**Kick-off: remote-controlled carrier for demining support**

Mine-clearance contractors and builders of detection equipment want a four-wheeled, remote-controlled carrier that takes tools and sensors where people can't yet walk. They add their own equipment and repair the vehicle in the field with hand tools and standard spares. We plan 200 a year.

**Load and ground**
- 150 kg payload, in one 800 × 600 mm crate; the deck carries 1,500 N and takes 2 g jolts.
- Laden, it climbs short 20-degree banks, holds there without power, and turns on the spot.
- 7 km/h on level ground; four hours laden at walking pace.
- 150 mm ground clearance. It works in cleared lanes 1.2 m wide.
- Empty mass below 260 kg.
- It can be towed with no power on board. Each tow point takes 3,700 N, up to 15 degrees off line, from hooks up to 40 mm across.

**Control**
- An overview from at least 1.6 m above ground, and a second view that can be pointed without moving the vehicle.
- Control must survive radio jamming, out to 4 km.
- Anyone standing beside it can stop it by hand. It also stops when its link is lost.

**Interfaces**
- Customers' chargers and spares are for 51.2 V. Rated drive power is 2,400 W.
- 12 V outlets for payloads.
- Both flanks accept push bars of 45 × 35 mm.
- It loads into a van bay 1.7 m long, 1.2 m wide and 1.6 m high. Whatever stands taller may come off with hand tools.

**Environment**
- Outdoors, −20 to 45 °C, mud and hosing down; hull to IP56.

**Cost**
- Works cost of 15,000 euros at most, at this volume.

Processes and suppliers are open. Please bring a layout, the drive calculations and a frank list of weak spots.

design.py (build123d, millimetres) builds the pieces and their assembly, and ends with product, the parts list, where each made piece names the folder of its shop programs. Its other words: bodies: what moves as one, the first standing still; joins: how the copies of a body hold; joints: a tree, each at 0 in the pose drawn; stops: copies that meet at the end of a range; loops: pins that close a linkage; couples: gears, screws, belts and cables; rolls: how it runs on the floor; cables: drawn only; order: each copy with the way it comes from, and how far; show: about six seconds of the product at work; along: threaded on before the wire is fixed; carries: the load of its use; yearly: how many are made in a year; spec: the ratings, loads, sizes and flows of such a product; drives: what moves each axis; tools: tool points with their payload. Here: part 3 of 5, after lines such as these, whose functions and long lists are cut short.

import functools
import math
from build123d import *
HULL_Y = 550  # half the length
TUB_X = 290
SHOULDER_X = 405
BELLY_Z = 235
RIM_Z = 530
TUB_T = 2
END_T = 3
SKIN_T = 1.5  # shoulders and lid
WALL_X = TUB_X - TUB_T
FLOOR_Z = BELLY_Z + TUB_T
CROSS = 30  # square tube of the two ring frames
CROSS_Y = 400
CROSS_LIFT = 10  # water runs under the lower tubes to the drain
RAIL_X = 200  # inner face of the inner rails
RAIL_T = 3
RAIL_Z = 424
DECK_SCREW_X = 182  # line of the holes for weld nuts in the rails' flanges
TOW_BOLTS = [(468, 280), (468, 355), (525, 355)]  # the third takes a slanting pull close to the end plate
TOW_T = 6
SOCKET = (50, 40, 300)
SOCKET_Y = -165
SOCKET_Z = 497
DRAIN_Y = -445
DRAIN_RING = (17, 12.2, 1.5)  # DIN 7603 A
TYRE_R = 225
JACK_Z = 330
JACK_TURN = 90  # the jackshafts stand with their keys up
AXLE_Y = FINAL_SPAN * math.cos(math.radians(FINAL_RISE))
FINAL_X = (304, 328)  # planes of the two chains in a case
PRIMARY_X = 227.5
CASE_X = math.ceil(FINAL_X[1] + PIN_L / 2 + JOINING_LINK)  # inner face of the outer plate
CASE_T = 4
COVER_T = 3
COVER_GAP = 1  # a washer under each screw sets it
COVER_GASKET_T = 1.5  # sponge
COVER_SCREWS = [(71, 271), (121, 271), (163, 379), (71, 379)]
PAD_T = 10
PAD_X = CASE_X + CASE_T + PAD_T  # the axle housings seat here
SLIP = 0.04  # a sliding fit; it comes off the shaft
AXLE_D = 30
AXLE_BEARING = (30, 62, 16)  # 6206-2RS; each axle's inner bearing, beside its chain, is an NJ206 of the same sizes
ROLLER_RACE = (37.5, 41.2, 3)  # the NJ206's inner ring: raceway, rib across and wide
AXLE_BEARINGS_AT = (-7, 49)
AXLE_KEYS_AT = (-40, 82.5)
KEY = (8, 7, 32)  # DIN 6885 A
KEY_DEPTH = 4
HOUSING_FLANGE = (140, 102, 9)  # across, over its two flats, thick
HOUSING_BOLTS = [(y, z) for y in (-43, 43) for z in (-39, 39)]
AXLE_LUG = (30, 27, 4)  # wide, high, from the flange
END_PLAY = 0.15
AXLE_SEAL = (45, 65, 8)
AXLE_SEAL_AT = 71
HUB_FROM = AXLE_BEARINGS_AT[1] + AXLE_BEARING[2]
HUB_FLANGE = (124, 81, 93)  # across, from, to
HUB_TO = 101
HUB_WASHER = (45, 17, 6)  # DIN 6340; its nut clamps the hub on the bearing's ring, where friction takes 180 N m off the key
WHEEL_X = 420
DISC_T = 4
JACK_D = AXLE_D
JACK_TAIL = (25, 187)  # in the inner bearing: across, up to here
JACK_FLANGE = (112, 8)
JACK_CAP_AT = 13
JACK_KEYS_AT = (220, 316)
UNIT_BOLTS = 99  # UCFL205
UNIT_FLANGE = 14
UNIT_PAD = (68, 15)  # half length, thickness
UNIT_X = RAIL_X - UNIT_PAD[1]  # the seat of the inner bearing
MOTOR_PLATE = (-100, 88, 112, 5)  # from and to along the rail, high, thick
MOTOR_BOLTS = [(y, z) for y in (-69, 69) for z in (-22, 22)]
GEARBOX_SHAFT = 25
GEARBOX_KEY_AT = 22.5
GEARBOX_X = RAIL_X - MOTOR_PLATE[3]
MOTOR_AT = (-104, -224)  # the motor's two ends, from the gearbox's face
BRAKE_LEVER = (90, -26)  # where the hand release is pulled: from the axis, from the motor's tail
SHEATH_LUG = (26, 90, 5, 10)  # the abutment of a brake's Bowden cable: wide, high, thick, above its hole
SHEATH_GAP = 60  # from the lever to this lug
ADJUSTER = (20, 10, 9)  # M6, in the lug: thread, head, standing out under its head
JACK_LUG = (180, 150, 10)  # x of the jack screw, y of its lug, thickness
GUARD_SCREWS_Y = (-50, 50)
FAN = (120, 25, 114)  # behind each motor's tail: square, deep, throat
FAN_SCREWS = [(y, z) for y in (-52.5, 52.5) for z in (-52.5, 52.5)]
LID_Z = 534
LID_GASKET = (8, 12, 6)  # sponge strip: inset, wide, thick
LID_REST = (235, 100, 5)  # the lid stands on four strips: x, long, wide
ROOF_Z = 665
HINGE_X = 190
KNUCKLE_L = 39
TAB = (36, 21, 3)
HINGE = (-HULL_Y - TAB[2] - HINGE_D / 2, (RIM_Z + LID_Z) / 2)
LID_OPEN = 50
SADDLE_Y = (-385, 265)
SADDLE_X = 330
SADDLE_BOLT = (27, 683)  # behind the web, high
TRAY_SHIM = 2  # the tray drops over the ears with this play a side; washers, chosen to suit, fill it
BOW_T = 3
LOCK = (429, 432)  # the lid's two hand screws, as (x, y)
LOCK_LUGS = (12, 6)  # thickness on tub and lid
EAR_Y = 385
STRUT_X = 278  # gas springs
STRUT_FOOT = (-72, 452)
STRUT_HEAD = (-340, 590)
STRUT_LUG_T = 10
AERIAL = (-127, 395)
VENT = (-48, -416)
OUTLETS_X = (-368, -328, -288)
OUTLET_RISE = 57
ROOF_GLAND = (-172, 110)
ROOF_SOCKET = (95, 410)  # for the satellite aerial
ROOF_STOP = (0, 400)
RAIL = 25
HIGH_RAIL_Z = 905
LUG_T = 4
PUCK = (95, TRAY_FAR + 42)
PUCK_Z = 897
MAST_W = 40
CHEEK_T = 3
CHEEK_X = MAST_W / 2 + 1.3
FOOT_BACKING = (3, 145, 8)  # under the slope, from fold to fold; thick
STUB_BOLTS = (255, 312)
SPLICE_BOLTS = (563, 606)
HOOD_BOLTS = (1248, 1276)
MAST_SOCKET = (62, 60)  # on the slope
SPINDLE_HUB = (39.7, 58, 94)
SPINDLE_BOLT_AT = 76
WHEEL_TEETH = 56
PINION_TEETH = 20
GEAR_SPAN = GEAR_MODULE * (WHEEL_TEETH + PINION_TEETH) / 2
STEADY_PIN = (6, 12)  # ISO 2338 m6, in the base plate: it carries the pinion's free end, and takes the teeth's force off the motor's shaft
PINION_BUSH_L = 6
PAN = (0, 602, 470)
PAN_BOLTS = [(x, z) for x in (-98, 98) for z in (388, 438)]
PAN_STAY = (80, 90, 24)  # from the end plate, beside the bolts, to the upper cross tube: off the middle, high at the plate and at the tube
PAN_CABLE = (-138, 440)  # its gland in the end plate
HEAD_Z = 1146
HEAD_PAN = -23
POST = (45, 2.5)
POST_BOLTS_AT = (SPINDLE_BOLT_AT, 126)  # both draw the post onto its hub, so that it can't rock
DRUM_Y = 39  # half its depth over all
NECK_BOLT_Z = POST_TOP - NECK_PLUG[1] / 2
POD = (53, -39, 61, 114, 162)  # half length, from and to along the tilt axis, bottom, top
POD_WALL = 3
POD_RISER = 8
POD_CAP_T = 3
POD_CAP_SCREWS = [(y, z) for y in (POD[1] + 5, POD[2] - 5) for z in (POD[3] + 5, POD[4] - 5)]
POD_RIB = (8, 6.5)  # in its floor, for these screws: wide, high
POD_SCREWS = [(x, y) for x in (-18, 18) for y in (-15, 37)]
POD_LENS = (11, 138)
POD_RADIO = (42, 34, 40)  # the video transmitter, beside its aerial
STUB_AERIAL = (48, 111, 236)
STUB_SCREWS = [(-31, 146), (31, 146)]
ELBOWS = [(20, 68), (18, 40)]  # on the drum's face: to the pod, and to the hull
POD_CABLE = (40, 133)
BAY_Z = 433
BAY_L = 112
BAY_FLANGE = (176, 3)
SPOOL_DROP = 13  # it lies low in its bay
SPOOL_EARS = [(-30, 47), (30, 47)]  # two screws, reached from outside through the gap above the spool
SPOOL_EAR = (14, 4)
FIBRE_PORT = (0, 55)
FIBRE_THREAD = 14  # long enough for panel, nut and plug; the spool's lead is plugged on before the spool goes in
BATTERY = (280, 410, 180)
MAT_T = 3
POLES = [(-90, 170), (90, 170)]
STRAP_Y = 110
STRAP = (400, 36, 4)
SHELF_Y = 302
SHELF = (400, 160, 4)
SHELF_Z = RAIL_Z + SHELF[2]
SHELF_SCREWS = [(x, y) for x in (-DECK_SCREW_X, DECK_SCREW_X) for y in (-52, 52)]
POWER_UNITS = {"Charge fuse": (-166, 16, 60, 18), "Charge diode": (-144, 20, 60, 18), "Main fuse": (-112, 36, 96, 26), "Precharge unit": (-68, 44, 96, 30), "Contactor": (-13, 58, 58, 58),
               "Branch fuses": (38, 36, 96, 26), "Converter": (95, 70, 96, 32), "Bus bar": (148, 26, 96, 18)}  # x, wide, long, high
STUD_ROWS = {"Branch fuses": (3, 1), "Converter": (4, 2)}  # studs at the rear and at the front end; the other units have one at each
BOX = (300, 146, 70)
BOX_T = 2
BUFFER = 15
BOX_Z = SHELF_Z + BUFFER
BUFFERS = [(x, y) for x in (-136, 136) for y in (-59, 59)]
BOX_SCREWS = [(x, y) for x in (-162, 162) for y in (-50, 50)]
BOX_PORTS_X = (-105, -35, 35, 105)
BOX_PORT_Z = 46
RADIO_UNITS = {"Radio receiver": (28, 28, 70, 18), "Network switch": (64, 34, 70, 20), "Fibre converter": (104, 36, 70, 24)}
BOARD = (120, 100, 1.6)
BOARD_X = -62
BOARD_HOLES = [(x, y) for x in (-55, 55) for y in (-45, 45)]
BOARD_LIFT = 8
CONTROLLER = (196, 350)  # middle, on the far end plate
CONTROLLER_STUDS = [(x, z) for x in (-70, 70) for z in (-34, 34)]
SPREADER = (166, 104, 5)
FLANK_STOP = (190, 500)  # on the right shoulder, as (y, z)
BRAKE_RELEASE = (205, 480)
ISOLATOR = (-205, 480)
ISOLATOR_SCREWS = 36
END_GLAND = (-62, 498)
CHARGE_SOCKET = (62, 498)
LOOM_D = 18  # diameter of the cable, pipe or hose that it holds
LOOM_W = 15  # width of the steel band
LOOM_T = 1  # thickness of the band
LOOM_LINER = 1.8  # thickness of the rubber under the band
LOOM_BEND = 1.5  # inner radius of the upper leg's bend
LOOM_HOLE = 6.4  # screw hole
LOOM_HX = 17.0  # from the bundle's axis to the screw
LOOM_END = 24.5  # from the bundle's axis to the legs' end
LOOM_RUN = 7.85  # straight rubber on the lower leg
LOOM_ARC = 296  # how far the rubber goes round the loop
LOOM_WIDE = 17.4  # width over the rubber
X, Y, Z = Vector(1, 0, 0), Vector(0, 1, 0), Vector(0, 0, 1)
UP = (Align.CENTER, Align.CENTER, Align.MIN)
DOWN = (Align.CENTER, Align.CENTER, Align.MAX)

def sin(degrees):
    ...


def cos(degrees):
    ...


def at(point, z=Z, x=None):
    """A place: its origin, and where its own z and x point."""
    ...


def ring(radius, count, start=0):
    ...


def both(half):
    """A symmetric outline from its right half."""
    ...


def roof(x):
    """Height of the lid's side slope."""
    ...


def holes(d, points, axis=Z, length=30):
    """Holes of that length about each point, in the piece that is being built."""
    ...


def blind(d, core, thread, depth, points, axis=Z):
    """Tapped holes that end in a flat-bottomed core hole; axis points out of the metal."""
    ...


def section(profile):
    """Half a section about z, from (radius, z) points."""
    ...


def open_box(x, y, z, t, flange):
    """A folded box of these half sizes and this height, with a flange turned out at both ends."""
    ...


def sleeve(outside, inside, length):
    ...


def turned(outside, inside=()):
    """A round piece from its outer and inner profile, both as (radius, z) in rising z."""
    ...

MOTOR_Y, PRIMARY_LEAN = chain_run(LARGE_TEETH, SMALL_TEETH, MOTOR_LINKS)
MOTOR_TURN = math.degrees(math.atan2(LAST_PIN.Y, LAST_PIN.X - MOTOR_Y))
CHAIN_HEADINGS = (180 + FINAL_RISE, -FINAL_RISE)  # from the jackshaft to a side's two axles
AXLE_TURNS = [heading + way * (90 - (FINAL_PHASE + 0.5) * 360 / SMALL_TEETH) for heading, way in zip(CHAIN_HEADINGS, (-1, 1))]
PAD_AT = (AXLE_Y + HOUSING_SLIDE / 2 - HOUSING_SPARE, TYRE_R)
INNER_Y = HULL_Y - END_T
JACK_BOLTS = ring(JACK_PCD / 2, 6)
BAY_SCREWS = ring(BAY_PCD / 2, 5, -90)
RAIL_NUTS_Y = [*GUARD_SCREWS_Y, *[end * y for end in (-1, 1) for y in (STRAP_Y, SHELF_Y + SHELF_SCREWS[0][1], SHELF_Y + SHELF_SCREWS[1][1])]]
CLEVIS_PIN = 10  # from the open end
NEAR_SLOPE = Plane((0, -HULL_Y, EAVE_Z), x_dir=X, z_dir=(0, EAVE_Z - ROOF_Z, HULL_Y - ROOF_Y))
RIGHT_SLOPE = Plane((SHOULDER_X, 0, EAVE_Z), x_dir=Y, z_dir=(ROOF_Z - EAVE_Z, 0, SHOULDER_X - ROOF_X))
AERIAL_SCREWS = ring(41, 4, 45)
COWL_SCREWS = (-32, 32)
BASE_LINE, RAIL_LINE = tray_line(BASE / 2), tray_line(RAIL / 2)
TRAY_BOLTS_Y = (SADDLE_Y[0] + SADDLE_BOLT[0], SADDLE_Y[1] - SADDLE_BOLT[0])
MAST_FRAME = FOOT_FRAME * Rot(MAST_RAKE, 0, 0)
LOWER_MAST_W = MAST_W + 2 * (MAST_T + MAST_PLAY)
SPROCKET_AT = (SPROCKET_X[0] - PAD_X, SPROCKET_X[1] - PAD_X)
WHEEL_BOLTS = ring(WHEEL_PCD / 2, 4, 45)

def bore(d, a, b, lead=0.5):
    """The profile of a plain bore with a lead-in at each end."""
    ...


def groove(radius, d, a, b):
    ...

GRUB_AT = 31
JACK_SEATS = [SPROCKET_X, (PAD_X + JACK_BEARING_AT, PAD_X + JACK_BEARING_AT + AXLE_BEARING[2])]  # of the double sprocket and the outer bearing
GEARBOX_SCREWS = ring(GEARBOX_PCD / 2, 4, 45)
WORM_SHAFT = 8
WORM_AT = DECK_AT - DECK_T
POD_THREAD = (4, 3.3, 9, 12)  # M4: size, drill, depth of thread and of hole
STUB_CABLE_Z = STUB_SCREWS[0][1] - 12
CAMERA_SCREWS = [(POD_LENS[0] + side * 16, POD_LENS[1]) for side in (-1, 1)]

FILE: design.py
def pod_section():
    """Outline and hollow of the pod's extrusion, as (y, z); filled corners and two ribs take the screws."""
    _, a, b, low, high = POD
    corner, y, z = 10, (b - a) / 2, (high - low) / 2
    quarter = [(y - POD_WALL, z - corner), (y - corner + 2, z - corner), (y - corner, z - corner + 2), (y - corner, z - POD_WALL)]
    middle = POD_SCREWS[1][1] - (a + b) / 2
    rib = [(middle + side * POD_RIB[0] / 2, v - z) for side, v in ((-1, POD_WALL), (-1, POD_RIB[1]), (1, POD_RIB[1]), (1, POD_WALL))]
    hollow = both([*rib, *[(u, -v) for u, v in reversed(quarter)], *quarter])
    return [[((a + b) / 2 + u, (low + high) / 2 + v) for u, v in line] for line in (both([(y, -z), (y, z)]), hollow)]


def make_pod():
    outline, hollow = pod_section()
    with BuildPart() as pod:
        with BuildSketch(Plane.YZ):
            Polygon(*outline, align=None)
            Polygon(*hollow, align=None, mode=Mode.SUBTRACT)
        extrude(amount=POD[0], both=True)
        for side in (-1, 1):
            blind(*POD_THREAD, [(side * POD[0], y, z) for y, z in POD_CAP_SCREWS], X * side)
        holes(4, [(x, y, POD[3]) for x, y in POD_SCREWS], Z, 2 * POD_RIB[1])  # tapped M4
        holes(4.5, [(x, POD[1], z) for x, z in STUB_SCREWS], Y, 8)
        holes(8.5, [(POD_CABLE[0], POD[1], POD_CABLE[1]), (0, POD[1], STUB_CABLE_Z)], Y, 8)
    return pod.part


def make_pod_riser():
    """Flat bar, bevelled at both ends; the pod stands on z = 0."""
    with BuildPart() as riser:
        with BuildSketch(Plane.XZ.offset(-POD[2])):
            Polygon(*both([(POD[0] - POD_RISER, -POD_RISER), (POD[0], 0)]), align=None)
        extrude(amount=POD[2] - POD[1])
        holes(4.5, POD_SCREWS)
    return riser.part


def pod_cap():
    _, a, b, low, high = POD
    with BuildPart(mode=Mode.PRIVATE) as cap:
        with BuildSketch():
            with Locations(((a + b) / 2, (low + high) / 2)):
                RectangleRounded(b - a, high - low, 1)
        extrude(amount=POD_CAP_T)
        holes(4.5, POD_CAP_SCREWS)
        holes(3, [(POD_LENS[0], low + POD_WALL + 1.5)])  # rain runs out here
    return cap.part


def make_blind_cap():
    with BuildPart() as cap:
        add(pod_cap())
        holes(3.4, CAMERA_SCREWS)  # it carries the video transmitter, and takes its heat
    return cap.part


def make_lens_cap():
    with BuildPart() as cap:
        add(make_blind_cap())
        holes(20.4, [POD_LENS])
    return cap.part


def make_pod_camera():
    with BuildPart() as camera:
        Box(42, 34, 44, align=DOWN)
        add(turned([(10, 0), (10, 5), (9, 6), (7.5, 6), (7, 5)]))
        holes(3, [(y - POD_LENS[0], 0) for y, _ in CAMERA_SCREWS], Z, 14)
    return camera.part


def make_stub_aerial():
    """Its tab lies on y = 0."""
    d, a, b = STUB_AERIAL
    with BuildPart() as aerial:
        with Locations((0, -d / 2 - 1, 0)):
            add(turned([(d / 2, a), (d / 2, b - 2), (d / 2 - 2, b)]))
        with BuildSketch(Plane.XZ):
            with Locations((0, STUB_SCREWS[0][1])):
                SlotCenterToCenter(2 * STUB_SCREWS[1][0], 14)
            with Locations((0, STUB_SCREWS[0][1] - 8)):
                Rectangle(20, 30)
        extrude(amount=3)
        holes(4.5, [(x, 0, z) for x, z in STUB_SCREWS], Y, 8)
    return aerial.part


# ================================================================ supply and controls
TERMINAL_H = 10
UNIT_BASE = 3
STRAP_PAD_T = 5  # 1 more than its gap: the strap springs over it, and holds the battery down
BOX_FLANGE = 22


def make_battery():
    with BuildPart() as battery:
        Box(*BATTERY, align=UP)
        fillet(battery.edges().filter_by(Axis.Z), 8)
        with Locations(*[(x, y, BATTERY[2]) for x, y in POLES]):
            Cylinder(12, 4, align=UP)
            Cylinder(4, 4 + TERMINAL_H, align=UP)
    return battery.part


def pad(length, width, t):
    with BuildPart(mode=Mode.PRIVATE) as piece:
        with BuildSketch():
            RectangleRounded(length, width, 4)
        extrude(amount=t)
    return piece.part


def make_battery_mat():
    return pad(*BATTERY[:2], MAT_T)


def make_strap_pad():
    return pad(BATTERY[0] - 20, STRAP[1], STRAP_PAD_T)


def make_battery_strap():
    with BuildPart() as strap:
        add(pad(*STRAP))
        holes(6.6, [(-DECK_SCREW_X, 0), (DECK_SCREW_X, 0)])
    return strap.part


def ears(units):
    """The two screws of each unit."""
    return [(x, side * (long / 2 + 7)) for x, _, long, _ in units.values() for side in (-1, 1)]


def make_power_shelf():
    with BuildPart() as shelf:
        add(pad(*SHELF))
        holes(6.6, SHELF_SCREWS)
        holes(4, ears(POWER_UNITS))  # tapped M4
    return shelf.part


def make_box_shelf():
    with BuildPart() as shelf:
        add(pad(*SHELF))
        with BuildSketch():
            RectangleRounded(220, 100, 20)
        extrude(amount=SHELF[2], mode=Mode.SUBTRACT)
        holes(6.6, SHELF_SCREWS)
        holes(4.5, BUFFERS)
    return shelf.part


def stud_row(wide, count):
    return [(k - (count - 1) / 2) * wide / count for k in range(count)]


def enclosed(wide, long, high, hole=4.5, stud=0, round_body=False, fins=0, rows=(1, 1)):
    """A bought unit on a base with two ears; its terminals stand at the ends of its top."""
    with BuildPart(mode=Mode.PRIVATE) as unit:
        add(pad(min(wide, 30), long + 26, UNIT_BASE))
        add(turned([(wide / 2, 0), (wide / 2, high - 3), (wide / 2 - 3, high)]) if round_body else pad(wide, long, high))
        if fins:
            with Locations((0, 0, high)), GridLocations(wide / fins, 0, fins - 1, 1):
                Box(4, long - 44, 14, mode=Mode.SUBTRACT)
        if stud:
            with Locations(*[(x, side * (long / 2 - 12), high) for side, count in zip((-1, 1), rows) for x in stud_row(wide, count)]):
                Cylinder(stud / 2, TERMINAL_H, align=UP)
        holes(hole, [(0, side * (long / 2 + 7)) for side in (-1, 1)])
    return unit.part


def make_charge_fuse():
    return enclosed(*POWER_UNITS["Charge fuse"][1:], stud=4)


def make_charge_diode():
    return enclosed(*POWER_UNITS["Charge diode"][1:], stud=4)


def make_branch_fuses():
    return enclosed(*POWER_UNITS["Branch fuses"][1:], stud=5, rows=STUD_ROWS["Branch fuses"])


def make_main_fuse():
    return enclosed(*POWER_UNITS["Main fuse"][1:], stud=8)


def make_precharge_unit():
    return enclosed(*POWER_UNITS["Precharge unit"][1:], stud=5, fins=4)


def make_contactor():
    return enclosed(*POWER_UNITS["Contactor"][1:], stud=8, round_body=True)


def make_converter():
    return enclosed(*POWER_UNITS["Converter"][1:], stud=5, fins=8, rows=STUD_ROWS["Converter"])


def make_bus_bar():
    return enclosed(*POWER_UNITS["Bus bar"][1:], stud=8)


def make_radio_receiver():
    return enclosed(*RADIO_UNITS["Radio receiver"][1:], hole=3.4)


def make_network_switch():
    return enclosed(*RADIO_UNITS["Network switch"][1:], hole=3.4)

def make_video_transmitter():
    with BuildPart() as radio:
        Box(*POD_RADIO, align=DOWN)
        with Locations((-14, 0, -POD_RADIO[2])):
            Cylinder(3.2, 6, align=DOWN)  # SMA socket
        holes(3, [(y - POD_LENS[0], 0) for y, _ in CAMERA_SCREWS], Z, 14)
    return radio.part


def make_fibre_converter():
    return enclosed(*RADIO_UNITS["Fibre converter"][1:], hole=3.4)


def make_electronics_box():
    x, y, z = BOX[0] / 2, BOX[1] / 2, BOX[2]
    with BuildPart() as box:
        add(open_box(x, y, z, BOX_T, BOX_FLANGE))
        holes(4.5, BUFFERS)
        holes(4.2, [*[(BOARD_X + u, v) for u, v in BOARD_HOLES], *ears(RADIO_UNITS)])  # for clinch standoffs and nuts
        holes(5.4, [(u, v, z) for u, v in BOX_SCREWS])  # for clinch nuts
        holes(25, [(u, y, BOX_PORT_Z) for u in BOX_PORTS_X], Y, 10)
    return box.part


def make_box_cover():
    with BuildPart() as cover:
        add(pad(BOX[0] + 2 * BOX_FLANGE, BOX[1], SKIN_T))
        holes(4.5, BOX_SCREWS)
    return cover.part


def make_vehicle_board():
    with BuildPart() as board:
        Box(*BOARD, align=UP)
        holes(3.2, BOARD_HOLES)
    return board.part


def make_heat_spreader():
    with BuildPart() as spreader:
        add(pad(*SPREADER))
        holes(7, CONTROLLER_STUDS)
    return spreader.part


CONTROLLER_BODY = (120, 88, 46)
CONTROLLER_BASE = 4
CONTROLLER_TERMINALS = [(x, 26) for x in (-44, -22)] + [(x, -4) for x in (-44, -22, 0)]  # plus, minus, three phases
CONTROLLER_PLUG = (32, 16)


def make_motor_controller():
    with BuildPart() as controller:
        add(pad(160, CONTROLLER_BODY[1], CONTROLLER_BASE))
        add(pad(*CONTROLLER_BODY))
        with Locations(*[(x, y, CONTROLLER_BODY[2]) for x, y in CONTROLLER_TERMINALS]):
            Cylinder(6, 6, align=UP)
        with Locations((*CONTROLLER_PLUG, CONTROLLER_BODY[2])):
            Box(40, 20, 6, align=UP)  # keyed plug for Hall sensors, thermistor, brake, CAN and enable
        holes(5.5, CONTROLLER_STUDS)
    return controller.part


STOP_DEEP = 47


def make_stop_body():
    with BuildPart() as body:
        add(turned([(11, -13), (11, 0), (14.75, 0), (14.75, 10), (13.7, 11)]))
        holes(18.3, [(0, 0, 11)], Z, 12)
    return body.part


def make_stop_head():
    with BuildPart() as head:
        with Locations((0, 0, 20)):
            Cylinder(20, 19, align=UP)
        fillet(head.edges().sort_by(Axis.Z)[-1], 9.5)
        with Locations((0, 0, 10)):
            Cylinder(9, 12, align=UP)
    return head.part


def make_stop_nut():
    with BuildPart() as nut:
        with Locations((0, 0, -5)):
            Cylinder(14.5, 6)
            with PolarLocations(14.5, 12):
                Cylinder(1.45, 6, mode=Mode.SUBTRACT)
            Cylinder(11, 6, mode=Mode.SUBTRACT)
    return nut.part


def make_stop_contacts():
    with BuildPart() as contacts:
        with Locations((0, 0, -13)):
            Box(29.5, 29.5, 6, align=DOWN)
        fillet(contacts.edges().filter_by(Axis.Z), 2)
        with Locations((-5, 0, -19), (5, 0, -19)):
            Box(9.7, 38, STOP_DEEP - 19, align=DOWN)
        with Locations((0, 0, 8 - STOP_DEEP)), GridLocations(10, 38, 2, 2):
            Box(4.5, 12, 4.5, mode=Mode.SUBTRACT)  # the wires go in here
    return contacts.part


ISOLATOR_DEEP = 48


def make_isolator():
    """Its flange lies behind the panel, on z = 0."""
    with BuildPart() as switch:
        with BuildSketch():
            SlotCenterToCenter(2 * ISOLATOR_SCREWS, 20)
        extrude(amount=-5)
        add(turned([(25, -ISOLATOR_DEEP), (27, 2 - ISOLATOR_DEEP), (27, 0), (12.5, 0), (12.5, 19), (11.5, 20)]))
        with Locations(*[(side * 13, 0, -ISOLATOR_DEEP) for side in (-1, 1)]):
            Cylinder(4, TERMINAL_H, align=DOWN)
        holes(14.2, [(0, 0, 20)], Z, 36)
        holes(5.5, [(side * ISOLATOR_SCREWS, 0) for side in (-1, 1)], Z, 12)
    return switch.part


def make_isolator_key():
    with BuildPart() as key:
        add(turned([(7, 2.1), (7, 30)]))
        with BuildSketch(Plane.XZ):
            with Locations((0, 37)):
                RectangleRounded(46, 20, 6)
        extrude(amount=4, both=True)
    return key.part


RELEASE_DEEP = 45


def make_release_bush():
    with BuildPart() as bush:
        add(turned([(6, -RELEASE_DEEP), (6, -14), (8, -14), (8, 0), (11, 0), (11, 8), (9, 10)]))
        holes(8.2, [(0, 0)], Z, 80)
    return bush.part


def make_release_handle():
    with BuildPart() as handle:
        add(turned([(4, -39.9), (4, 24)]))
        with BuildSketch(Plane.XZ):
            with Locations((0, 28)):
                SlotOverall(54, 12)
        extrude(amount=6, both=True)
    return handle.part


def make_sheath_adjuster():
    """The sheath seats in its head, and the wire runs on through it."""
    thread, head, _ = ADJUSTER
    with BuildPart() as adjuster:
        add(turned([(2.4, -thread), (3, 0.6 - thread), (3, 0)]))
        add(hexagon(8, head))
        holes(2.5, [(0, 0)], Z, 2 * thread)
        holes(5.5, [(0, 0, head)], Z, head)
    return adjuster.part


def make_charge_socket():
    return turned([(8, -12), (8, 0), (12, 0), (12, 4), (10, 4), (10, 8), (12, 8), (12, 20), (10, 22)])


OUTLET_BACK = 40


def make_outlet():
    """A capped socket for the payload; its back is moulded onto its lead."""
    return turned([(4, -OUTLET_BACK), (8, -28), (8, -15), (10, -15), (10, 0), (17, 0), (17, 5), (14, 5), (14, 9), (17, 9), (17, 30), (13, 36)])


def make_breather():
    with BuildPart() as breather:
        add(turned([(6, -10), (6, 0), (8, 0), (8, 8), (6, 10)]))
        add(hexagon(17, 4))
        holes(6, [(0, 0, -10)], Z, 32)
        holes(2, [(0, 0, 6)], X)
    return breather.part


# ================================================================ standard parts
SOCKET_HEADS = {3: (5.5, 3, 2.5), 4: (7, 4, 3), 5: (8.5, 5, 4), 6: (10, 6, 5), 8: (13, 8, 6)}  # across, high, key
BUTTON_HEADS = {3: (5.7, 1.65, 2), 4: (7.6, 2.2, 2.5), 5: (9.5, 2.75, 3), 6: (10.5, 3.3, 4), 8: (14, 4.4, 5)}
PAN_HEADS = {3.5: (6.6, 2.9, 2.5)}
SPANNERS = {4: 7, 5: 8, 6: 10, 8: 13, 10: 16, 12: 18, 14: 21, 16: 24, 20: 30}
BOLT_HEADS = {5: 3.5, 6: 4, 8: 5.3, 10: 6.4, 12: 7.5, 14: 8.8}
LOCK_NUTS = {4: (3.2, 5), 5: (4.7, 6.2), 6: (5.2, 7), 8: (6.8, 9.2), 10: (8.4, 11.4), 12: (10.8, 14.4), 14: (12.8, 17), 16: (14.8, 19.6)}  # hexagon, all
THIN_NUTS = {6: 3.2, 8: 4, 12: 6, 16: 8, 20: 10}
WASHERS = {5: (10, 5.3, 1), 10: (20, 10.5, 2)}


def hexagon(flats, high):
    with BuildPart(mode=Mode.PRIVATE) as piece:
        with BuildSketch():
            RegularPolygon(flats / 2, 6, major_radius=False)
        extrude(amount=high)
    return piece.part


def socket(key, z, depth):
    with Locations((0, 0, z - depth)):
        add(hexagon(key, depth), mode=Mode.SUBTRACT)


@functools.cache
def make_fastener(name):
    standard, size = name.split()
    d, length = [float(number) for number in (size.lstrip("M") + "x0").split("x")[:2]]
    with BuildPart() as piece:
        if standard in ("ISO4762", "ISO7380", "TAPPING"):
            across, high, key = {"ISO4762": SOCKET_HEADS, "ISO7380": BUTTON_HEADS, "TAPPING": PAN_HEADS}[standard][d]
            crown = [(across / 2, 0.9 * high), (0.45 * across, high)] if standard == "ISO4762" else [(across / 2, 0.25 * high), (0.42 * across, 0.7 * high), (0.31 * across, high)]
            add(turned([(0.4 * d, -length), (d / 2, 0.1 * d - length), (d / 2, 0), (across / 2, 0), *crown]))
            socket(key, high, 0.55 * high)
        elif standard == "ISO4017":
            add(turned([(0.4 * d, -length), (d / 2, 0.1 * d - length), (d / 2, 0)]))
            add(hexagon(SPANNERS[d], BOLT_HEADS[d]))
        elif standard == "ISO4026":
            add(turned([(0.4 * d, -length), (d / 2, 0.1 * d - length), (d / 2, 0)]))
            socket(d / 2, 0, 0.5 * d)
        elif standard == "ISO7089":
            add(sleeve(*WASHERS[d]))
        else:
            add(hexagon(SPANNERS[d], THIN_NUTS[d] if standard == "ISO4035" else LOCK_NUTS[d][0]))
            if standard == "ISO10511":
                Cylinder(0.47 * SPANNERS[d], LOCK_NUTS[d][1], align=UP)
            holes(d, [(0, 0)], Z, 4 * d)
    return piece.part


def make_hub_washer():
    return sleeve(*HUB_WASHER)


def make_key():
    with BuildPart() as key:
        with BuildSketch():
            SlotOverall(KEY[2], KEY[0])
        extrude(amount=KEY[1])
    return key.part


def make_inner_ring(sizes, rim):
    d, _, width = sizes
    return turned([(rim / 2, 0), (rim / 2, width)], bore(d, 0, width, 0.6))


def make_outer_ring(sizes, rim):
    """With its balls and seals."""
    _, d, width = sizes
    return turned([(d / 2 - 0.6, 0), (d / 2, 0.6), (d / 2, width - 0.6), (d / 2 - 0.6, width)], [(rim / 2 + 0.05, 0), (rim / 2 + 0.05, width)])


def make_roller_inner_ring():
    """Its rib faces +z, and lies against the axle's collar."""
    (d, _, width), (race, rib, wide) = AXLE_BEARING, ROLLER_RACE
    return turned([(race / 2, 0), (race / 2, width - wide), (rib / 2, width - wide), (rib / 2, width)], bore(d, 0, width, 0.6))


def make_roller_outer_ring():
    """With its rollers and cage."""
    (_, d, width), (race, rib, wide) = AXLE_BEARING, ROLLER_RACE
    cage = rib / 2 + 1
    return turned([(d / 2 - 0.6, 0), (d / 2, 0.6), (d / 2, width - 0.6), (d / 2 - 0.6, width)], [(cage, 0), *groove(cage, race + 0.1, wide, width - wide - 0.05), (cage, width)])


def make_shaft_seal(d, outside, width):
    """Its open side and its lip face +z."""
    r, h = d / 2, (outside - d) / 2
    case = [(0.93, 0), (1, 0.1), (1, 0.9), (0.93, 1), (0.76, 1), (0.72, 0.28)]
    lip = [(0.3, 0.28), (0.36, 0.88), (0.23, 0.95), (0, 0.72), (0.2, 0.28), (0.22, 0)]
    with BuildPart() as seal:
        revolve(section([(r + a * h, b * width) for a, b in case] + [(r + a * width, b * width) for a, b in lip]), axis=Axis.Z)
    return seal.part


def make_shaft_circlip(d, t, b, lug):
    """DIN 471, sprung into a groove of d."""
    r, eye = d / 2, 4.1
    with BuildPart() as clip:
        with BuildSketch():
            with Locations((0, 0.2 * b)):
                Circle(r + 0.8 * b)
            with Locations((-eye, -0.6 * r), (eye, -0.6 * r)):
                Rectangle(4, r + lug, align=(Align.CENTER, Align.MAX))
            Circle(r + lug, mode=Mode.INTERSECT)
            Circle(r, mode=Mode.SUBTRACT)
            Rectangle(2 * eye - 4, d, align=(Align.CENTER, Align.MAX), mode=Mode.SUBTRACT)
        extrude(amount=t)
        holes(2, [(side * eye, -math.sqrt((r + lug - 2) ** 2 - eye ** 2)) for side in (-1, 1)])
    return clip.part


def make_bore_circlip(d, t, b, lug):
    """DIN 472, sprung into a groove of d."""
    r, eye = d / 2, 6.5
    with BuildPart() as clip:
        with BuildSketch():
            Circle(r + b)
            with Locations((0, -0.2 * b)):
                Circle(r - 0.8 * b, mode=Mode.SUBTRACT)
            with Locations((0, -r)):
                Rectangle(2 * eye + 5, 2 * lug)
            Circle(r, mode=Mode.INTERSECT)
            Rectangle(2 * eye - 5, d, align=(Align.CENTER, Align.MAX), mode=Mode.SUBTRACT)
        extrude(amount=t)
        holes(2.5, [(side * eye, lug - r - 2.5) for side in (-1, 1)])
    return clip.part


def make_standoff(d, flats, length):
    with BuildPart() as pillar:
        add(hexagon(flats, length), rotation=(0, 0, 30))
        Cylinder(d / 2, 6, align=DOWN)
        holes(d, [(0, 0, length)], Z, 16)
    return pillar.part


def make_clinch_standoff():
    return sleeve(4.2, 3, BOARD_LIFT)


def make_clinch_nut(d, shank, across, high):
    return turned([(shank / 2, -0.9), (shank / 2, 0), (across / 2, 0), (across / 2, high)], [(d / 2, -0.9), (d / 2, high)])


WELD_NUTS = {6: (11, 5, 7.8, 0.7), 10: (17, 8, 12.3, 1.15)}  # DIN 929: across flats, high, pilot across and long


def make_weld_nut(d):
    flats, high, pilot, long = WELD_NUTS[d]
    with BuildPart() as nut:
        add(hexagon(flats, high))
        Cylinder(pilot / 2, long, align=DOWN)
        holes(d, [(0, 0)])
    return nut.part


def make_fibre_adapter():
    return turned([(4, -FIBRE_THREAD), (4, 0), (7, 0), (7, 2), (4, 2), (4, 10)])


def make_weld_stud():
    return turned([(3.25, 0), (3.25, 1), (2.5, 1), (2.5, 19.5), (2, 20)])


def make_buffer_plate():
    return turned([(1.6, -10), (2, -9.6), (2, 0), (7.2, 0), (7.2, SKIN_T)])


def make_buffer_rubber():
    return turned([(BUFFER / 2, SKIN_T), (BUFFER / 2, BUFFER - SKIN_T)])


def make_grommet(rim, hole, inside, panel):
    return turned([(rim / 2, -panel - 2), *groove(rim / 2, hole, -panel, 0), (rim / 2, 2)], [(inside / 2, -panel - 2), (inside / 2, 2)])


def make_gland():
    with BuildPart() as gland:
        add(turned([(8, -8), (8, 0), (7.6, 0), (7.6, 5.5), (10.6, 5.5), (10.6, 19), (7.6, 25)]))
        add(hexagon(19, 3.5))
        holes(9.5, [(0, 0)], Z, 60)
    return gland.part


def make_pod_gland():
    with BuildPart() as gland:
        add(turned([(4, -8), (4, 0), (4.2, 0), (4.2, 4), (5.5, 4), (5.5, 11), (4, 14)]))
        add(hexagon(11, 2.5))
        holes(4, [(0, 0)], Z, 40)
    return gland.part


def make_drain_plug():
    with BuildPart() as plug:
        add(turned([(5, -12), (6, -11), (6, 0), (8.5, 0), (8.5, 3)]))
        socket(6, 3, 7)
    return plug.part


def make_flanged_bush():
    return turned([(6.6, -8), (7, -7.2), (7, 0), (10, 0), (10, 1)], [(6.04, -8), (6.04, 1)])


def make_pinion_bush():
    r, inside = WORM_SHAFT / 2, (STEADY_PIN[0] + SLIP) / 2
    return turned([(r - 0.3, 0), (r, 0.5), (r, PINION_BUSH_L)], [(inside, 0), (inside, PINION_BUSH_L)])


def make_steady_pin():
    d, length = STEADY_PIN
    return turned([(0.4 * d, 0), (d / 2, 0.1 * d), (d / 2, length - 0.1 * d), (0.4 * d, length)])


SHOULDER_SCREWS = {8: (6, 11, 2.6, 13, 5.5, 4), 12: (10, 16, 3.5, 18, 9, 6)}  # ISO 7379: thread, its length and relief, head across and high, key


def make_shoulder_screw(d, length):
    thread, long, relief, across, high, key = SHOULDER_SCREWS[d]
    r, core, shoulder = thread / 2, 0.39 * thread, d / 2 - 0.01
    with BuildPart() as screw:
        add(turned([(r - 0.6, -long), (r, 0.6 - long), (r, -relief), (core, -relief), (core, 0), (shoulder, 0), (shoulder, length), (across / 2, length), (across / 2, length + high)]))
        socket(key, length + high, 0.6 * high)
    return screw.part


def make_loom_band():
    r, b = LOOM_D / 2 + LOOM_LINER + LOOM_T / 2, LOOM_BEND + LOOM_T / 2  # to the middle of the band: the loop, the upper leg's bend
    zl, zu = r + LOOM_T / 2, 1.5 * LOOM_T + 0.2
    fall = math.asin((zl - zu - b) / (r + b))
    xb = (r + b) * math.cos(fall)
    deg = math.degrees(fall)
    with BuildPart() as band:
        with BuildLine(Plane.XZ) as path:
            Line((LOOM_END, LOOM_T / 2), (0, LOOM_T / 2))
            CenterArc((0, zl), r, -90, -270 - deg)
            CenterArc((xb, zu + b), b, 180 - deg, 90 + deg)
            Line((xb, zu), (LOOM_END, zu))
        with BuildSketch(Plane(origin=(LOOM_END, 0, LOOM_T / 2), x_dir=(0, 1, 0), z_dir=(-1, 0, 0))):
            Rectangle(LOOM_W, LOOM_T)
        sweep(path=path.line)
        with Locations((LOOM_HX, 0)):
            Cylinder(LOOM_HOLE / 2, 10, mode=Mode.SUBTRACT)
        fillet(band.edges().filter_by(Axis.Z).group_by(Axis.X)[-1], 0.4 * LOOM_W)  # the legs' rounded ends
    return band.part


def make_loom_liner():
    r = LOOM_D / 2 + LOOM_LINER  # the band's inside
    zl = r + LOOM_T
    with BuildPart() as liner:
        with BuildSketch(Plane.YZ) as channel:  # a channel that grips the band's edges
            with Locations((0, (LOOM_T + LOOM_LINER - 0.8) / 2)):
                Rectangle(LOOM_WIDE, LOOM_T + LOOM_LINER + 0.8)
            with Locations((0, LOOM_T / 2)):
                Rectangle(LOOM_W + 0.1, LOOM_T + 0.1, mode=Mode.SUBTRACT)
            with Locations((0, -0.5)):
                Rectangle(LOOM_W - 4, 1.2, mode=Mode.SUBTRACT)
        extrude(amount=LOOM_RUN)
        revolve(channel.sketch, axis=Axis((0, 0, zl), (0, 1, 0)), revolution_arc=LOOM_ARC)
        split(bisect_by=Plane.XY)  # the screw presses the lips flat on the face below
    return liner.part


def make_cable_clip():
    """The cable runs along y, 11 from its screw."""
    with BuildPart() as clip:
        with BuildSketch(Plane.XZ):
            with Locations((-11, 5)):
                Circle(5)
            with Locations((-2, 1.2)):
                Rectangle(18, 2.4)
            with Locations((-11, 5)):
                Circle(3.8, mode=Mode.SUBTRACT)
        extrude(amount=6, both=True)
        holes(6.4, [(0, 0)])
    return clip.part


def make_star_knob():
    with BuildPart() as knob:
        with BuildSketch(Plane.XY.offset(13)) as star:
            Circle(20)
            with PolarLocations(22.4, 7):
                Circle(6, mode=Mode.SUBTRACT)
            fillet(star.vertices(), 2.4)
        extrude(amount=13)
        with Locations((0, 0, -10)):
            Sphere(36, mode=Mode.INTERSECT)
        add(turned([(3.3, -20), (4, -19.3), (4, 0), (7, 0), (7, 13)]))
    return knob.part


LOCK_PIN_D = 25.4 * 5 / 16
LOCK_PIN_GRIP = 25.4 * 2


def make_lock_pin():
    """Its button frees two balls, which are left out"""
    r = LOCK_PIN_D / 2
    return turned([(r - 1, -LOCK_PIN_GRIP - 8), (r, -LOCK_PIN_GRIP - 7), (r, 0), (7, 0), (7, 2), (5, 4), (5, 10), (9, 13), (9, 16), (3, 16), (3, 19)])


def on_lid(point, angle):
    """A point (y, z) of the lid when it is open so far."""
    return Vector(*HINGE) + (Vector(*point) - Vector(*HINGE)).rotate(Axis.Z, angle)


STRUT_L = (Vector(*STRUT_HEAD) - Vector(*STRUT_FOOT)).length
STRUT_STROKE = (on_lid(STRUT_HEAD, LID_OPEN) - Vector(*STRUT_FOOT)).length - STRUT_L  # of its 200; its own end stop holds the open lid
STRUT_ROD = 257
STRUT_TUBE = 262
STRUT_NECK = 20


def strut_eye():
    with BuildSketch(Plane.YZ, mode=Mode.PRIVATE) as eye:
        Circle(8)
        Rectangle(12.8, STRUT_NECK, align=(Align.CENTER, Align.MIN))
        Circle(4.05, mode=Mode.SUBTRACT)
    extrude(eye.sketch, amount=5, both=True)


def make_strut_tube():
    piston = STRUT_L - STRUT_ROD
    with BuildPart() as tube:
        add(turned([(7, STRUT_NECK), (9, STRUT_NECK + 2), (9, STRUT_TUBE - 1), (8, STRUT_TUBE)]))
        strut_eye()
        add(turned([(7.5, STRUT_NECK + 6), (7.5, piston + 6.1 + STRUT_STROKE), (4.05, piston + 6.1 + STRUT_STROKE), (4.05, STRUT_TUBE)]), mode=Mode.SUBTRACT)
    return tube.part


def make_strut_rod():
    with BuildPart() as rod:
        add(turned([(4, STRUT_NECK), (4, STRUT_ROD - 6), (7.45, STRUT_ROD - 6), (7.45, STRUT_ROD)]))
        strut_eye()
    return rod.part

# ================================================================ where every copy stands
HERE = Location()
FLIP = Rot(180, 0, 0)
SIDES = [HERE, Rot(0, 0, 180)]  # right and left: one drive is the other turned about z
BOTH = (1, -1)


def across(x, y=0, z=0, way=1):
    """Its own z points along x, its own x forward."""
    return at((x, y, z), X * way, Y)


def facing(y, x=0, z=0, way=1):
    """Its own z points to the rear, or ahead, and its own y up."""
    return at((x, y, z), -Y * way, X * way)


def each(frames, *places):
    return [frame * place for frame in frames for place in places]


def on(frames, points=((0, 0),), z=0, turn=HERE):
    return each(frames, *[Pos(x, y, z) * turn for x, y in points])


def behind(screws, grip):
    """The nuts of these screws."""
    return on(screws, z=-grip, turn=FLIP)


def tray_tube(a, b, z):
    """A tube of the tray's right half, and the same turned over for the left."""
    return each([Pos(0, 0, z), Pos(0, 0, z) * Rot(0, 180, 0)], at(a, Z, Vector(b) - Vector(a)))


def key_in(shafts, d, *stations):
    return each(shafts, *[at((d / 2 - KEY_DEPTH, 0, z), X, Z) for z in stations])


def set_screw(hubs, tip, length, z):
    return each(hubs, at((tip + length, 0, z), X))


def through_mast(s, width, y=0):
    """A bolt from the left."""
    return MAST_FRAME * at((-width / 2, y, s), -X, Z)


def strut_end(x, a, b):
    return at((x, *a), (0, b[0] - a[0], b[1] - a[1]), X)


SEATS = each(SIDES, *[across(PAD_X, y, TYRE_R) for y in (-AXLE_Y, AXLE_Y)])
AXLES = [seat * Rot(0, 0, turn) for seat, turn in zip(SEATS, 2 * AXLE_TURNS)]
PADS = each(SIDES, *[across(PAD_X, end * PAD_AT[0], PAD_AT[1]) for end in (-1, 1)])
PUSHERS = each(SIDES, *[at((PAD_X + HOUSING_FLANGE[2] / 2, end * (AXLE_Y - HOUSING_FLANGE[0] / 2), TYRE_R), -Y * end, Z * -end) for end in (-1, 1)])  # from each flange toward the middle
WHEELS = on(AXLES, z=WHEEL_X - PAD_X)
JACK_AXES = each(SIDES, across(0, 0, JACK_Z))
JACKS = each(JACK_AXES, Rot(0, 0, JACK_TURN))
JACK_SEAT_PLACES = on(JACK_AXES, z=PAD_X)
UNITS = each(SIDES, across(UNIT_X, 0, JACK_Z, -1))
FANS = each(SIDES, across(RAIL_X, -MOTOR_Y, JACK_Z, -1))
MOTORS = each(SIDES, across(GEARBOX_X, MOTOR_Y, JACK_Z))
LEVERS = on(MOTORS, [(BRAKE_LEVER[0], 0)], MOTOR_AT[1] + BRAKE_LEVER[1])
OUTPUTS = each(MOTORS, Rot(0, 0, MOTOR_TURN))
LARGE_SPROCKETS = on(JACKS, z=PRIMARY_X, turn=FLIP)
MOTOR_SPROCKETS = on(OUTPUTS, z=PRIMARY_X - GEARBOX_X, turn=FLIP)
CASES = each(SIDES, across(CASE_X + CASE_T))
HATCHES = (Rot(0, 180, 0), HERE)
COVER_PLACES = on(CASES, both(COVER_SCREWS))
HINGES = [at((side * HINGE_X, *HINGE), side * X, Z) for side in BOTH]
HINGE_PINS = on(HINGES, z=-KNUCKLE_L - 0.2, turn=FLIP)
LOCKS = [at((side * LOCK[0], LOCK[1], LID_Z), Z, side * X) for side in BOTH]
TRAY_LUGS = [at((side * (SADDLE_X + TRAY_SHIM), y, SADDLE_BOLT[1]), side * X, side * Y) for side in BOTH for y in TRAY_BOLTS_Y]
CRESTS = [Pos(0, line.Y, HIGH_RAIL_Z - RAIL / 2) for line in (RAIL_LINE[0], RAIL_LINE[2])]
BAY = facing(-HULL_Y, 0, BAY_Z)
SLOPE = NEAR_SLOPE.location
PAN_FRAME = Pos(*PAN)
HEAD = Pos(0, PAN[1], HEAD_Z) * Rot(0, 0, HEAD_PAN)
TILT_FRAME = HEAD * at((0, DRUM_Y, 0), Y, X)
BASES = [PAN_FRAME, TILT_FRAME]
SPINDLES = [PAN_FRAME * Rot(0, 0, HEAD_PAN), TILT_FRAME]
PINION_TURNS = [180 / PINION_TEETH - turn * WHEEL_TEETH / PINION_TEETH for turn in (HEAD_PAN, 0)]
PINIONS = [base * Pos(GEAR_SPAN, 0, 0) * Rot(0, 0, turn) for base, turn in zip(BASES, PINION_TURNS)]
WORMS = on(BASES, [(GEAR_SPAN, 0)], WORM_AT)
DRUM_FACE = HEAD * facing(-DRUM_Y)
ELBOW_PLACES = [DRUM_FACE * Pos(*point) * Rot(0, 0, turn) for point, turn in zip(ELBOWS, (0, -90))]
POWER = Pos(0, SHELF_Y, SHELF_Z)
BOX_FRAME = Pos(0, -SHELF_Y, BOX_Z)
CONTROLLERS = [facing(INNER_Y, side * CONTROLLER[0], CONTROLLER[1]) for side in BOTH]
STOP_PLACES = [across(SHOULDER_X, *FLANK_STOP), Pos(*ROOF_STOP, ROOF_Z)]
ISOLATOR_PLACE = [facing(INNER_Y, *ISOLATOR, way=-1)]
POD_GLAND_PLACE = [HEAD * facing(POD[1], *POD_CABLE)]
LID_GLAND = Pos(*ROOF_GLAND, ROOF_Z)
LID_SOCKETS = [SLOPE * Pos(*MAST_SOCKET) * Rot(0, 0, 90), Pos(*ROOF_SOCKET, ROOF_Z) * Rot(0, 0, -90)]

TOW_SCREWS = each(SIDES, *[across(WALL_X, end * y, z, -1) for end in BOTH for y, z in TOW_BOLTS])
BAY_BOLTS = on([BAY], BAY_SCREWS, BAY_FLANGE[1])
FIBRE_PLACE = on([BAY], [FIBRE_PORT], -BAY_L)
GUARD_PLACES = on(SIDES, [(DECK_SCREW_X, y) for y in GUARD_SCREWS_Y], RAIL_Z + SKIN_T)
PLATE_SCREWS = on(MOTORS, MOTOR_BOLTS, -2, FLIP)
JACK_SCREW_L = 40
JACK_SCREWS = each(SIDES, facing(MOTOR_Y + MOTOR_PLATE[0] - JACK_SCREW_L, JACK_LUG[0], JACK_Z))
TRAY_SCREWS = on(TRAY_LUGS, z=LUG_T)
AERIAL_BOLTS = on([Pos(*AERIAL, ROOF_Z)], AERIAL_SCREWS, 5)
BRACKET_SCREWS = [facing(INNER_Y, x, z) for x, z in PAN_BOLTS]
ISOLATOR_BOLTS = on(ISOLATOR_PLACE, ring(ISOLATOR_SCREWS, 2), END_T)
PIVOT_L = 50  # its nut seats on the shoulder, clear of the cheeks, so that they don't pinch the bushes
PIVOT_SHIM = (18, 12.1, 1)  # DIN 988, under that nut
CHEEKS_W = 2 * (CHEEK_X + CHEEK_T)
MAST_SCREWS = [through_mast(s, LOWER_MAST_W) for s in (STUB_BOLTS[0], *SPLICE_BOLTS)]
HOOD_BOLT_PLACES = [through_mast(s, MAST_W) for s in HOOD_BOLTS]
CROSS_SCREWS = [*[SPINDLES[0] * at((-POST[0] / 2, 0, z), -X) for z in POST_BOLTS_AT], TILT_FRAME * at((-SPINDLE_HUB[0] / 2, 0, SPINDLE_BOLT_AT), -X), HEAD * at((-POST[0] / 2, 0, NECK_BOLT_Z), -X)]
STUB_BOLT_PLACES = each([HEAD], *[facing(POD[1] - 3, x, z) for x, z in STUB_SCREWS])
OUTLETS = [facing(0, x, roof(x) + OUTLET_RISE) for x in OUTLETS_X]
PUCK_PLACE = [Pos(*PUCK, PUCK_Z)]
END_PLACES = [facing(HULL_Y, *point, way=-1) for point in (END_GLAND, PAN_CABLE, CHARGE_SOCKET, BRAKE_RELEASE)]

PLACES = {
    # tub
    "Belly": [HERE],
    "Side wall": [across(WALL_X), across(-TUB_X)],
    "Near end plate": [Pos(0, -HULL_Y, 0)],
    "Far end plate": [SIDES[1] * Pos(0, -HULL_Y, 0)],
    "Button shoulder": SIDES[:1],
    "Shoulder": SIDES[1:],
    "Cross tube": [Pos(-WALL_X, end * CROSS_Y, z) for z in (FLOOR_Z + CROSS_LIFT + CROSS / 2, RAIL_Z - CROSS / 2) for end in BOTH],
    "Inner rail": each(SIDES, Pos(RAIL_X, 0, 0)),
    "Rail nut": on(SIDES, [(DECK_SCREW_X, y) for y in RAIL_NUTS_Y], RAIL_Z - RAIL_T, FLIP),
    "Guard ledge": SIDES,
    "Jack lug": each(SIDES, at((JACK_LUG[0], JACK_LUG[1], JACK_Z), Y, X)),
    "Sheath lug": on(LEVERS, z=SHEATH_GAP),
    "Pan stay": [at((side * PAN_STAY[0], 0, RAIL_Z - CROSS / 2), -X, Z) for side in BOTH],
    "Battery fence": each(SIDES, Pos(0, BATTERY[1] / 2 + 0.5, FLOOR_Z), Rot(0, 0, -90) * Pos(0, BATTERY[0] / 2 + 0.5, FLOOR_Z)),
    "Drain boss": [Pos(0, DRAIN_Y, BELLY_Z - PAD_T)],
    "Drain ring": [Pos(0, DRAIN_Y, BELLY_Z - PAD_T) * FLIP],
    "Drain plug": [Pos(0, DRAIN_Y, BELLY_Z - PAD_T - DRAIN_RING[2]) * FLIP],
    "Upper band": each(SIDES, Pos(TUB_X, 0, 0)),
    "Lower band": each(SIDES, Pos(TUB_X, 0, 0)),
    "Case plate": each(SIDES, across(CASE_X)),
    "Axle pad": on(PADS, z=-PAD_T),
    "Axle lug": on(PUSHERS, [(0, -PAD_T - HOUSING_FLANGE[2] / 2)], AXLE_LUG[2]),
    "Jackshaft pad": on(JACK_SEAT_PLACES, z=-PAD_T),
    "Bearing pad": on(UNITS, z=-UNIT_PAD[1]),
    "Case gasket": each(on(CASES, z=COVER_GASKET_T / 2), *HATCHES),
    "Case washer": COVER_PLACES,
    "Case cover": each(on(CASES, z=COVER_GAP + COVER_T / 2), *HATCHES),
    "Case screw, thread lock": on(COVER_PLACES, z=COVER_GAP + COVER_T),
    "Tow eye": each(SIDES, across(TUB_X), across(-TUB_X - TOW_T)),
    "Tow bolt": TOW_SCREWS,
    "Tow nut": behind(TOW_SCREWS, TUB_T + TOW_T),
    "Side socket": [at((side * (SHOULDER_X + SOCKET[0] / 2), SOCKET_Y, SOCKET_Z), Z, Y) for side in BOTH],
    "Tub lug": on(LOCKS, z=-LOCK_LUGS[0]),
    "Lug gusset": [facing(LOCK[1] - 16 + END_T / 2, side * SHOULDER_X, LID_Z + z, side) * turn for z, turn in ((-LOCK_LUGS[0], FLIP), (LOCK_LUGS[1], HERE)) for side in BOTH],
    "Lid rest": on(SIDES, [(side * LID_REST[0], LID_GASKET[0] - LID_REST[2] / 2 - HULL_Y) for side in BOTH], RIM_Z),
    "Strut clevis": [at((side * STRUT_X, *STRUT_FOOT), (0, -cos(34), sin(34)), side * X) * Pos(0, 0, CLEVIS_PIN) for side in BOTH],
    "Hinge tab": [facing(-HULL_Y, side * (HINGE_X + half * KNUCKLE_L / 2), HINGE[1] + half * (TAB[1] / 2 - 2.5)) for half in (-1, 1) for side in BOTH],
    "Hinge knuckle": [*on(HINGES, z=-KNUCKLE_L - 0.2), *on(HINGES, z=0.2)],
    "Hinge pin": HINGE_PINS,
    "Hinge nut": behind(HINGE_PINS, 2 * KNUCKLE_L + 0.6),
    "Lid gasket": [Pos(0, 0, RIM_Z)],
    # spool
    "Bay flange": [BAY],
    "Bay tube": [BAY * FLIP],
    "Bay floor": on([BAY], z=-BAY_L - BAY_FLANGE[1]),
    "Bay bolt": BAY_BOLTS,
    "Bay nut": behind(BAY_BOLTS, BAY_FLANGE[1] + END_T),
    "Fibre adapter": FIBRE_PLACE,
    "Adapter nut": behind(FIBRE_PLACE, BAY_FLANGE[1]),
    "Fibre spool": on([BAY], [(0, -SPOOL_DROP)], -BAY_L),
    "Spool nut": on([BAY], SPOOL_EARS, -BAY_L - BAY_FLANGE[1], FLIP),
    "Spool bolt": on([BAY], SPOOL_EARS, SPOOL_EAR[1] - BAY_L),
    # axles
    "Axle": AXLES,
    "Axle housing": SEATS,
    "Housing washer": on(PADS, HOUSING_BOLTS, HOUSING_FLANGE[2]),
    "Housing screw": on(PADS, HOUSING_BOLTS, HOUSING_FLANGE[2] + WASHERS[10][2]),
    "Tension screw": on(PUSHERS, z=JACK_SCREW_L),

    "Tension nut": on(PUSHERS, z=AXLE_LUG[2] + JACK_LUG[2]),
    "Roller bearing inner ring": on(AXLES, z=AXLE_BEARINGS_AT[0]),
    "Roller bearing outer ring": on(SEATS, z=AXLE_BEARINGS_AT[0]),
    "Axle bearing inner ring": on(AXLES, z=AXLE_BEARINGS_AT[1]),
    "Axle bearing outer ring": on(SEATS, z=AXLE_BEARINGS_AT[1]),
    "Housing circlip": on(SEATS, z=HUB_FROM + END_PLAY),
    "Axle seal": on(SEATS, z=AXLE_SEAL_AT + AXLE_SEAL[2], turn=FLIP),
    "Axle spacer": on(AXLES, z=SPROCKET_AT[1]),
    "Sprocket key": key_in(AXLES, AXLE_D, AXLE_KEYS_AT[0]),
    "Axle sprocket": [axle * Pos(0, 0, x - PAD_X) * turn for axle, x, turn in zip(AXLES, 2 * FINAL_X, 2 * [HERE, FLIP])],
    "Axle circlip": on(AXLES, z=SPROCKET_AT[0] - 1.5),
    "Hub key": key_in(AXLES, AXLE_D, AXLE_KEYS_AT[1]),
    "Wheel hub": AXLES,
    "Hub washer": on(AXLES, z=HUB_TO),
    "Hub nut": on(AXLES, z=HUB_TO + HUB_WASHER[2]),
    "Rim": WHEELS,
    "Tyre": [across(wheel.position.X, wheel.position.Y, TYRE_R) * Rot(0, 0, turn) for wheel, turn in zip(WHEELS, (4, 12, 20, 0))],
    "Wheel bolt": on(AXLES, WHEEL_BOLTS, HUB_FLANGE[2] + DISC_T),
    # jackshafts, chains and motors
    "Jackshaft": JACKS,
    "Bearing unit housing": UNITS,
    "Bearing unit outer ring": UNITS,
    "Bearing unit inner ring": UNITS,
    "Bearing unit bolt": on(UNITS, ring(UNIT_BOLTS / 2, 2), UNIT_FLANGE),
    "Bearing unit grub": set_screw(UNITS, (JACK_TAIL[0] - SLIP / 2) / 2, 5, GRUB_AT),
    "Jackshaft key": key_in(JACKS, JACK_D, *JACK_KEYS_AT),
    "Large sprocket": LARGE_SPROCKETS,
    "Large bush": LARGE_SPROCKETS,
    "Jackshaft housing": JACK_SEAT_PLACES,
    "Jackshaft housing screw": on(JACK_SEAT_PLACES, JACK_BOLTS, JACK_FLANGE[1]),
    "Jackshaft bearing inner ring": on(JACKS, z=JACK_SEATS[1][0]),
    "Jackshaft bearing outer ring": on(JACK_AXES, z=JACK_SEATS[1][0]),
    "Jackshaft housing circlip": on(JACK_AXES, z=JACK_SEATS[1][1] + END_PLAY),
    "Jackshaft cap": on(JACK_SEAT_PLACES, z=JACK_CAP_AT),
    "Double sprocket": on(JACKS, z=FINAL_X[0]),
    "Jackshaft circlip": on(JACKS, z=JACK_SEATS[1][1]),
    "Axle chain": each(JACK_AXES, *[Pos(0, 0, x) * Rot(0, 0, heading) * turn for x, heading, turn in zip(FINAL_X, CHAIN_HEADINGS, (FLIP, HERE))]),
    "Gearbox case": MOTORS,
    "Gearbox output": OUTPUTS,
    "Motor housing": MOTORS,
    "Motor stator": MOTORS,
    "Motor rotor": MOTORS,
    "Motor brake": MOTORS,
    "Motor encoder": MOTORS,
    "Motor plate": MOTORS,
    "Gearbox screw": on(MOTORS, GEARBOX_SCREWS, MOTOR_PLATE[3]),
    "Motor key": key_in(OUTPUTS, GEARBOX_SHAFT, GEARBOX_KEY_AT),
    "Motor sprocket": MOTOR_SPROCKETS,
    "Motor bush": MOTOR_SPROCKETS,
    "Plate washer": on(MOTORS, MOTOR_BOLTS, 0, FLIP),
    "Plate bolt": PLATE_SCREWS,
    "Plate nut": behind(PLATE_SCREWS, 2 + MOTOR_PLATE[3] + RAIL_T),
    "Jack screw": JACK_SCREWS,
    "Jack nut": each(SIDES, facing(JACK_LUG[1], JACK_LUG[0], JACK_Z)),
    "Motor chain": on(JACK_AXES, z=PRIMARY_X),
    "Fan": FANS,
    "Fan screw": on(FANS, FAN_SCREWS, FAN[1]),
    "Chain guard": SIDES,
    "Loom band": on(GUARD_PLACES, [(-LOOM_HX, 0)]),
    "Loom liner": on(GUARD_PLACES, [(-LOOM_HX, 0)]),
    "Loom screw, thread lock": on(GUARD_PLACES, z=2 * LOOM_T + 0.2),
    # supply and controls
    "Battery mat": [Pos(0, 0, FLOOR_Z)],
    "Battery": [Pos(0, 0, FLOOR_Z + MAT_T)],
    "Strap pad": on(SIDES, [(0, STRAP_Y)], RAIL_Z - STRAP_PAD_T),
    "Battery strap": on(SIDES, [(0, STRAP_Y)], RAIL_Z),
    "Strap screw, thread lock": on(SIDES, [(side * DECK_SCREW_X, STRAP_Y) for side in BOTH], RAIL_Z + STRAP[2]),
    "Power shelf": [Pos(0, SHELF_Y, RAIL_Z)],
    "Box shelf": [Pos(0, -SHELF_Y, RAIL_Z)],
    "Shelf screw, thread lock": on(each(SIDES, POWER), SHELF_SCREWS),
    **{name: [POWER * Pos(unit[0], 0, 0)] for name, unit in POWER_UNITS.items()},
    "Power unit screw, thread lock": on([POWER], ears(POWER_UNITS), UNIT_BASE),
    "Buffer plate": [*on([BOX_FRAME], BUFFERS, -BUFFER), *on([BOX_FRAME], BUFFERS, 0, FLIP)],
    "Buffer rubber": on([BOX_FRAME], BUFFERS, -BUFFER),
    "Buffer nut": [*on([BOX_FRAME], BUFFERS, -BUFFER - SHELF[2], FLIP), *on([BOX_FRAME], BUFFERS, BOX_T)],
    "Electronics box": [BOX_FRAME],
    "Box grommet": each([BOX_FRAME], *[facing(BOX[1] / 2, x, BOX_PORT_Z, -1) for x in BOX_PORTS_X]),
    "Board standoff": on([BOX_FRAME * Pos(BOARD_X, 0, 0)], BOARD_HOLES),
    "Vehicle board": [BOX_FRAME * Pos(BOARD_X, 0, BOARD_LIFT)],
    "Board screw": on([BOX_FRAME * Pos(BOARD_X, 0, 0)], BOARD_HOLES, BOARD_LIFT + BOARD[2]),
    **{name: [BOX_FRAME * Pos(unit[0], 0, BOX_T)] for name, unit in RADIO_UNITS.items()},
    "Radio nut": on([BOX_FRAME], ears(RADIO_UNITS), 0, FLIP),
    "Radio screw": on([BOX_FRAME], ears(RADIO_UNITS), BOX_T + UNIT_BASE),
    "Box nut": on([BOX_FRAME], BOX_SCREWS, BOX[2], FLIP),
    "Box cover": on([BOX_FRAME], z=BOX[2] + BOX_T),
    "Box screw": on([BOX_FRAME], BOX_SCREWS, BOX[2] + BOX_T + SKIN_T),
    "Controller stud": on(CONTROLLERS, CONTROLLER_STUDS),
    "Heat spreader": CONTROLLERS,
    "Motor controller": on(CONTROLLERS, z=SPREADER[2]),
    "Controller nut": on(CONTROLLERS, CONTROLLER_STUDS, SPREADER[2] + CONTROLLER_BASE),
    "Stop button body": STOP_PLACES,
    "Stop button head": STOP_PLACES,
    "Stop button nut": on(STOP_PLACES, z=2 - SKIN_T),
    "Stop button contacts": STOP_PLACES,
    "Isolator": ISOLATOR_PLACE,
    "Isolator key": ISOLATOR_PLACE,
    "Isolator bolt": ISOLATOR_BOLTS,
    "Isolator nut": behind(ISOLATOR_BOLTS, END_T + 5),
    "Charge socket": END_PLACES[2:3],
    "Release bush": END_PLACES[3:],
    "Release handle": END_PLACES[3:],
    "Sheath adjuster": on(LEVERS, z=SHEATH_GAP + SHEATH_LUG[2] + ADJUSTER[2]),
    "Adjuster nut": on(LEVERS, z=SHEATH_GAP + SHEATH_LUG[2]),
    "Gland": [*END_PLACES[:2], LID_GLAND],
    "Gland nut": [*behind(END_PLACES, END_T), *behind([LID_GLAND], SKIN_T), *behind(PUCK_PLACE, END_T)],
    # lid
    "Lid roof": [HERE],
    "Lid side": each(SIDES, RIGHT_SLOPE.location),
    "Lid near end": [SLOPE],
    "Lid far end": [SIDES[1] * SLOPE],
    "Lid corner right": SIDES,
    "Lid corner left": SIDES,
    "Lid bow": [facing(SADDLE_Y[0] + BOW_T), facing(SADDLE_Y[1])],
    "Strut lug": [across(STRUT_X + 6, *STRUT_HEAD), across(-STRUT_X - 6 - STRUT_LUG_T, *STRUT_HEAD)],
    "Saddle": [Pos(0, y, 0) * side for y, side in zip(SADDLE_Y, SIDES)],
    "Lid ear": [facing(EAR_Y + END_T), facing(EAR_Y, way=-1)],
    "Lid lug": LOCKS,
    "Hand screw": on(LOCKS, z=LOCK_LUGS[1]),
    "Outlet bracket": [facing(END_T)],
    "Outlet": OUTLETS,
    "Outlet nut": behind(OUTLETS, END_T),
    "Lid socket": LID_SOCKETS,
    "Lid socket nut": behind(LID_SOCKETS, SKIN_T),
    "Foot backing": on([SLOPE], z=-SKIN_T - FOOT_BACKING[2]),
    "Aerial backing": [Pos(*AERIAL, ROOF_Z - SKIN_T - END_T)],
    "Breather": [Pos(*VENT, ROOF_Z)],
    "Breather nut": behind([Pos(*VENT, ROOF_Z)], SKIN_T),
    "Vent cowl": [Pos(*VENT, ROOF_Z)],
    "Cowl screw": on([Pos(*VENT, ROOF_Z)], [(x, 0) for x in COWL_SCREWS], -SKIN_T, FLIP),
    "Pointed aerial": [Pos(*AERIAL, ROOF_Z)],
    "Aerial bolt": AERIAL_BOLTS,
    "Aerial nut": behind(AERIAL_BOLTS, 5 + SKIN_T + END_T),
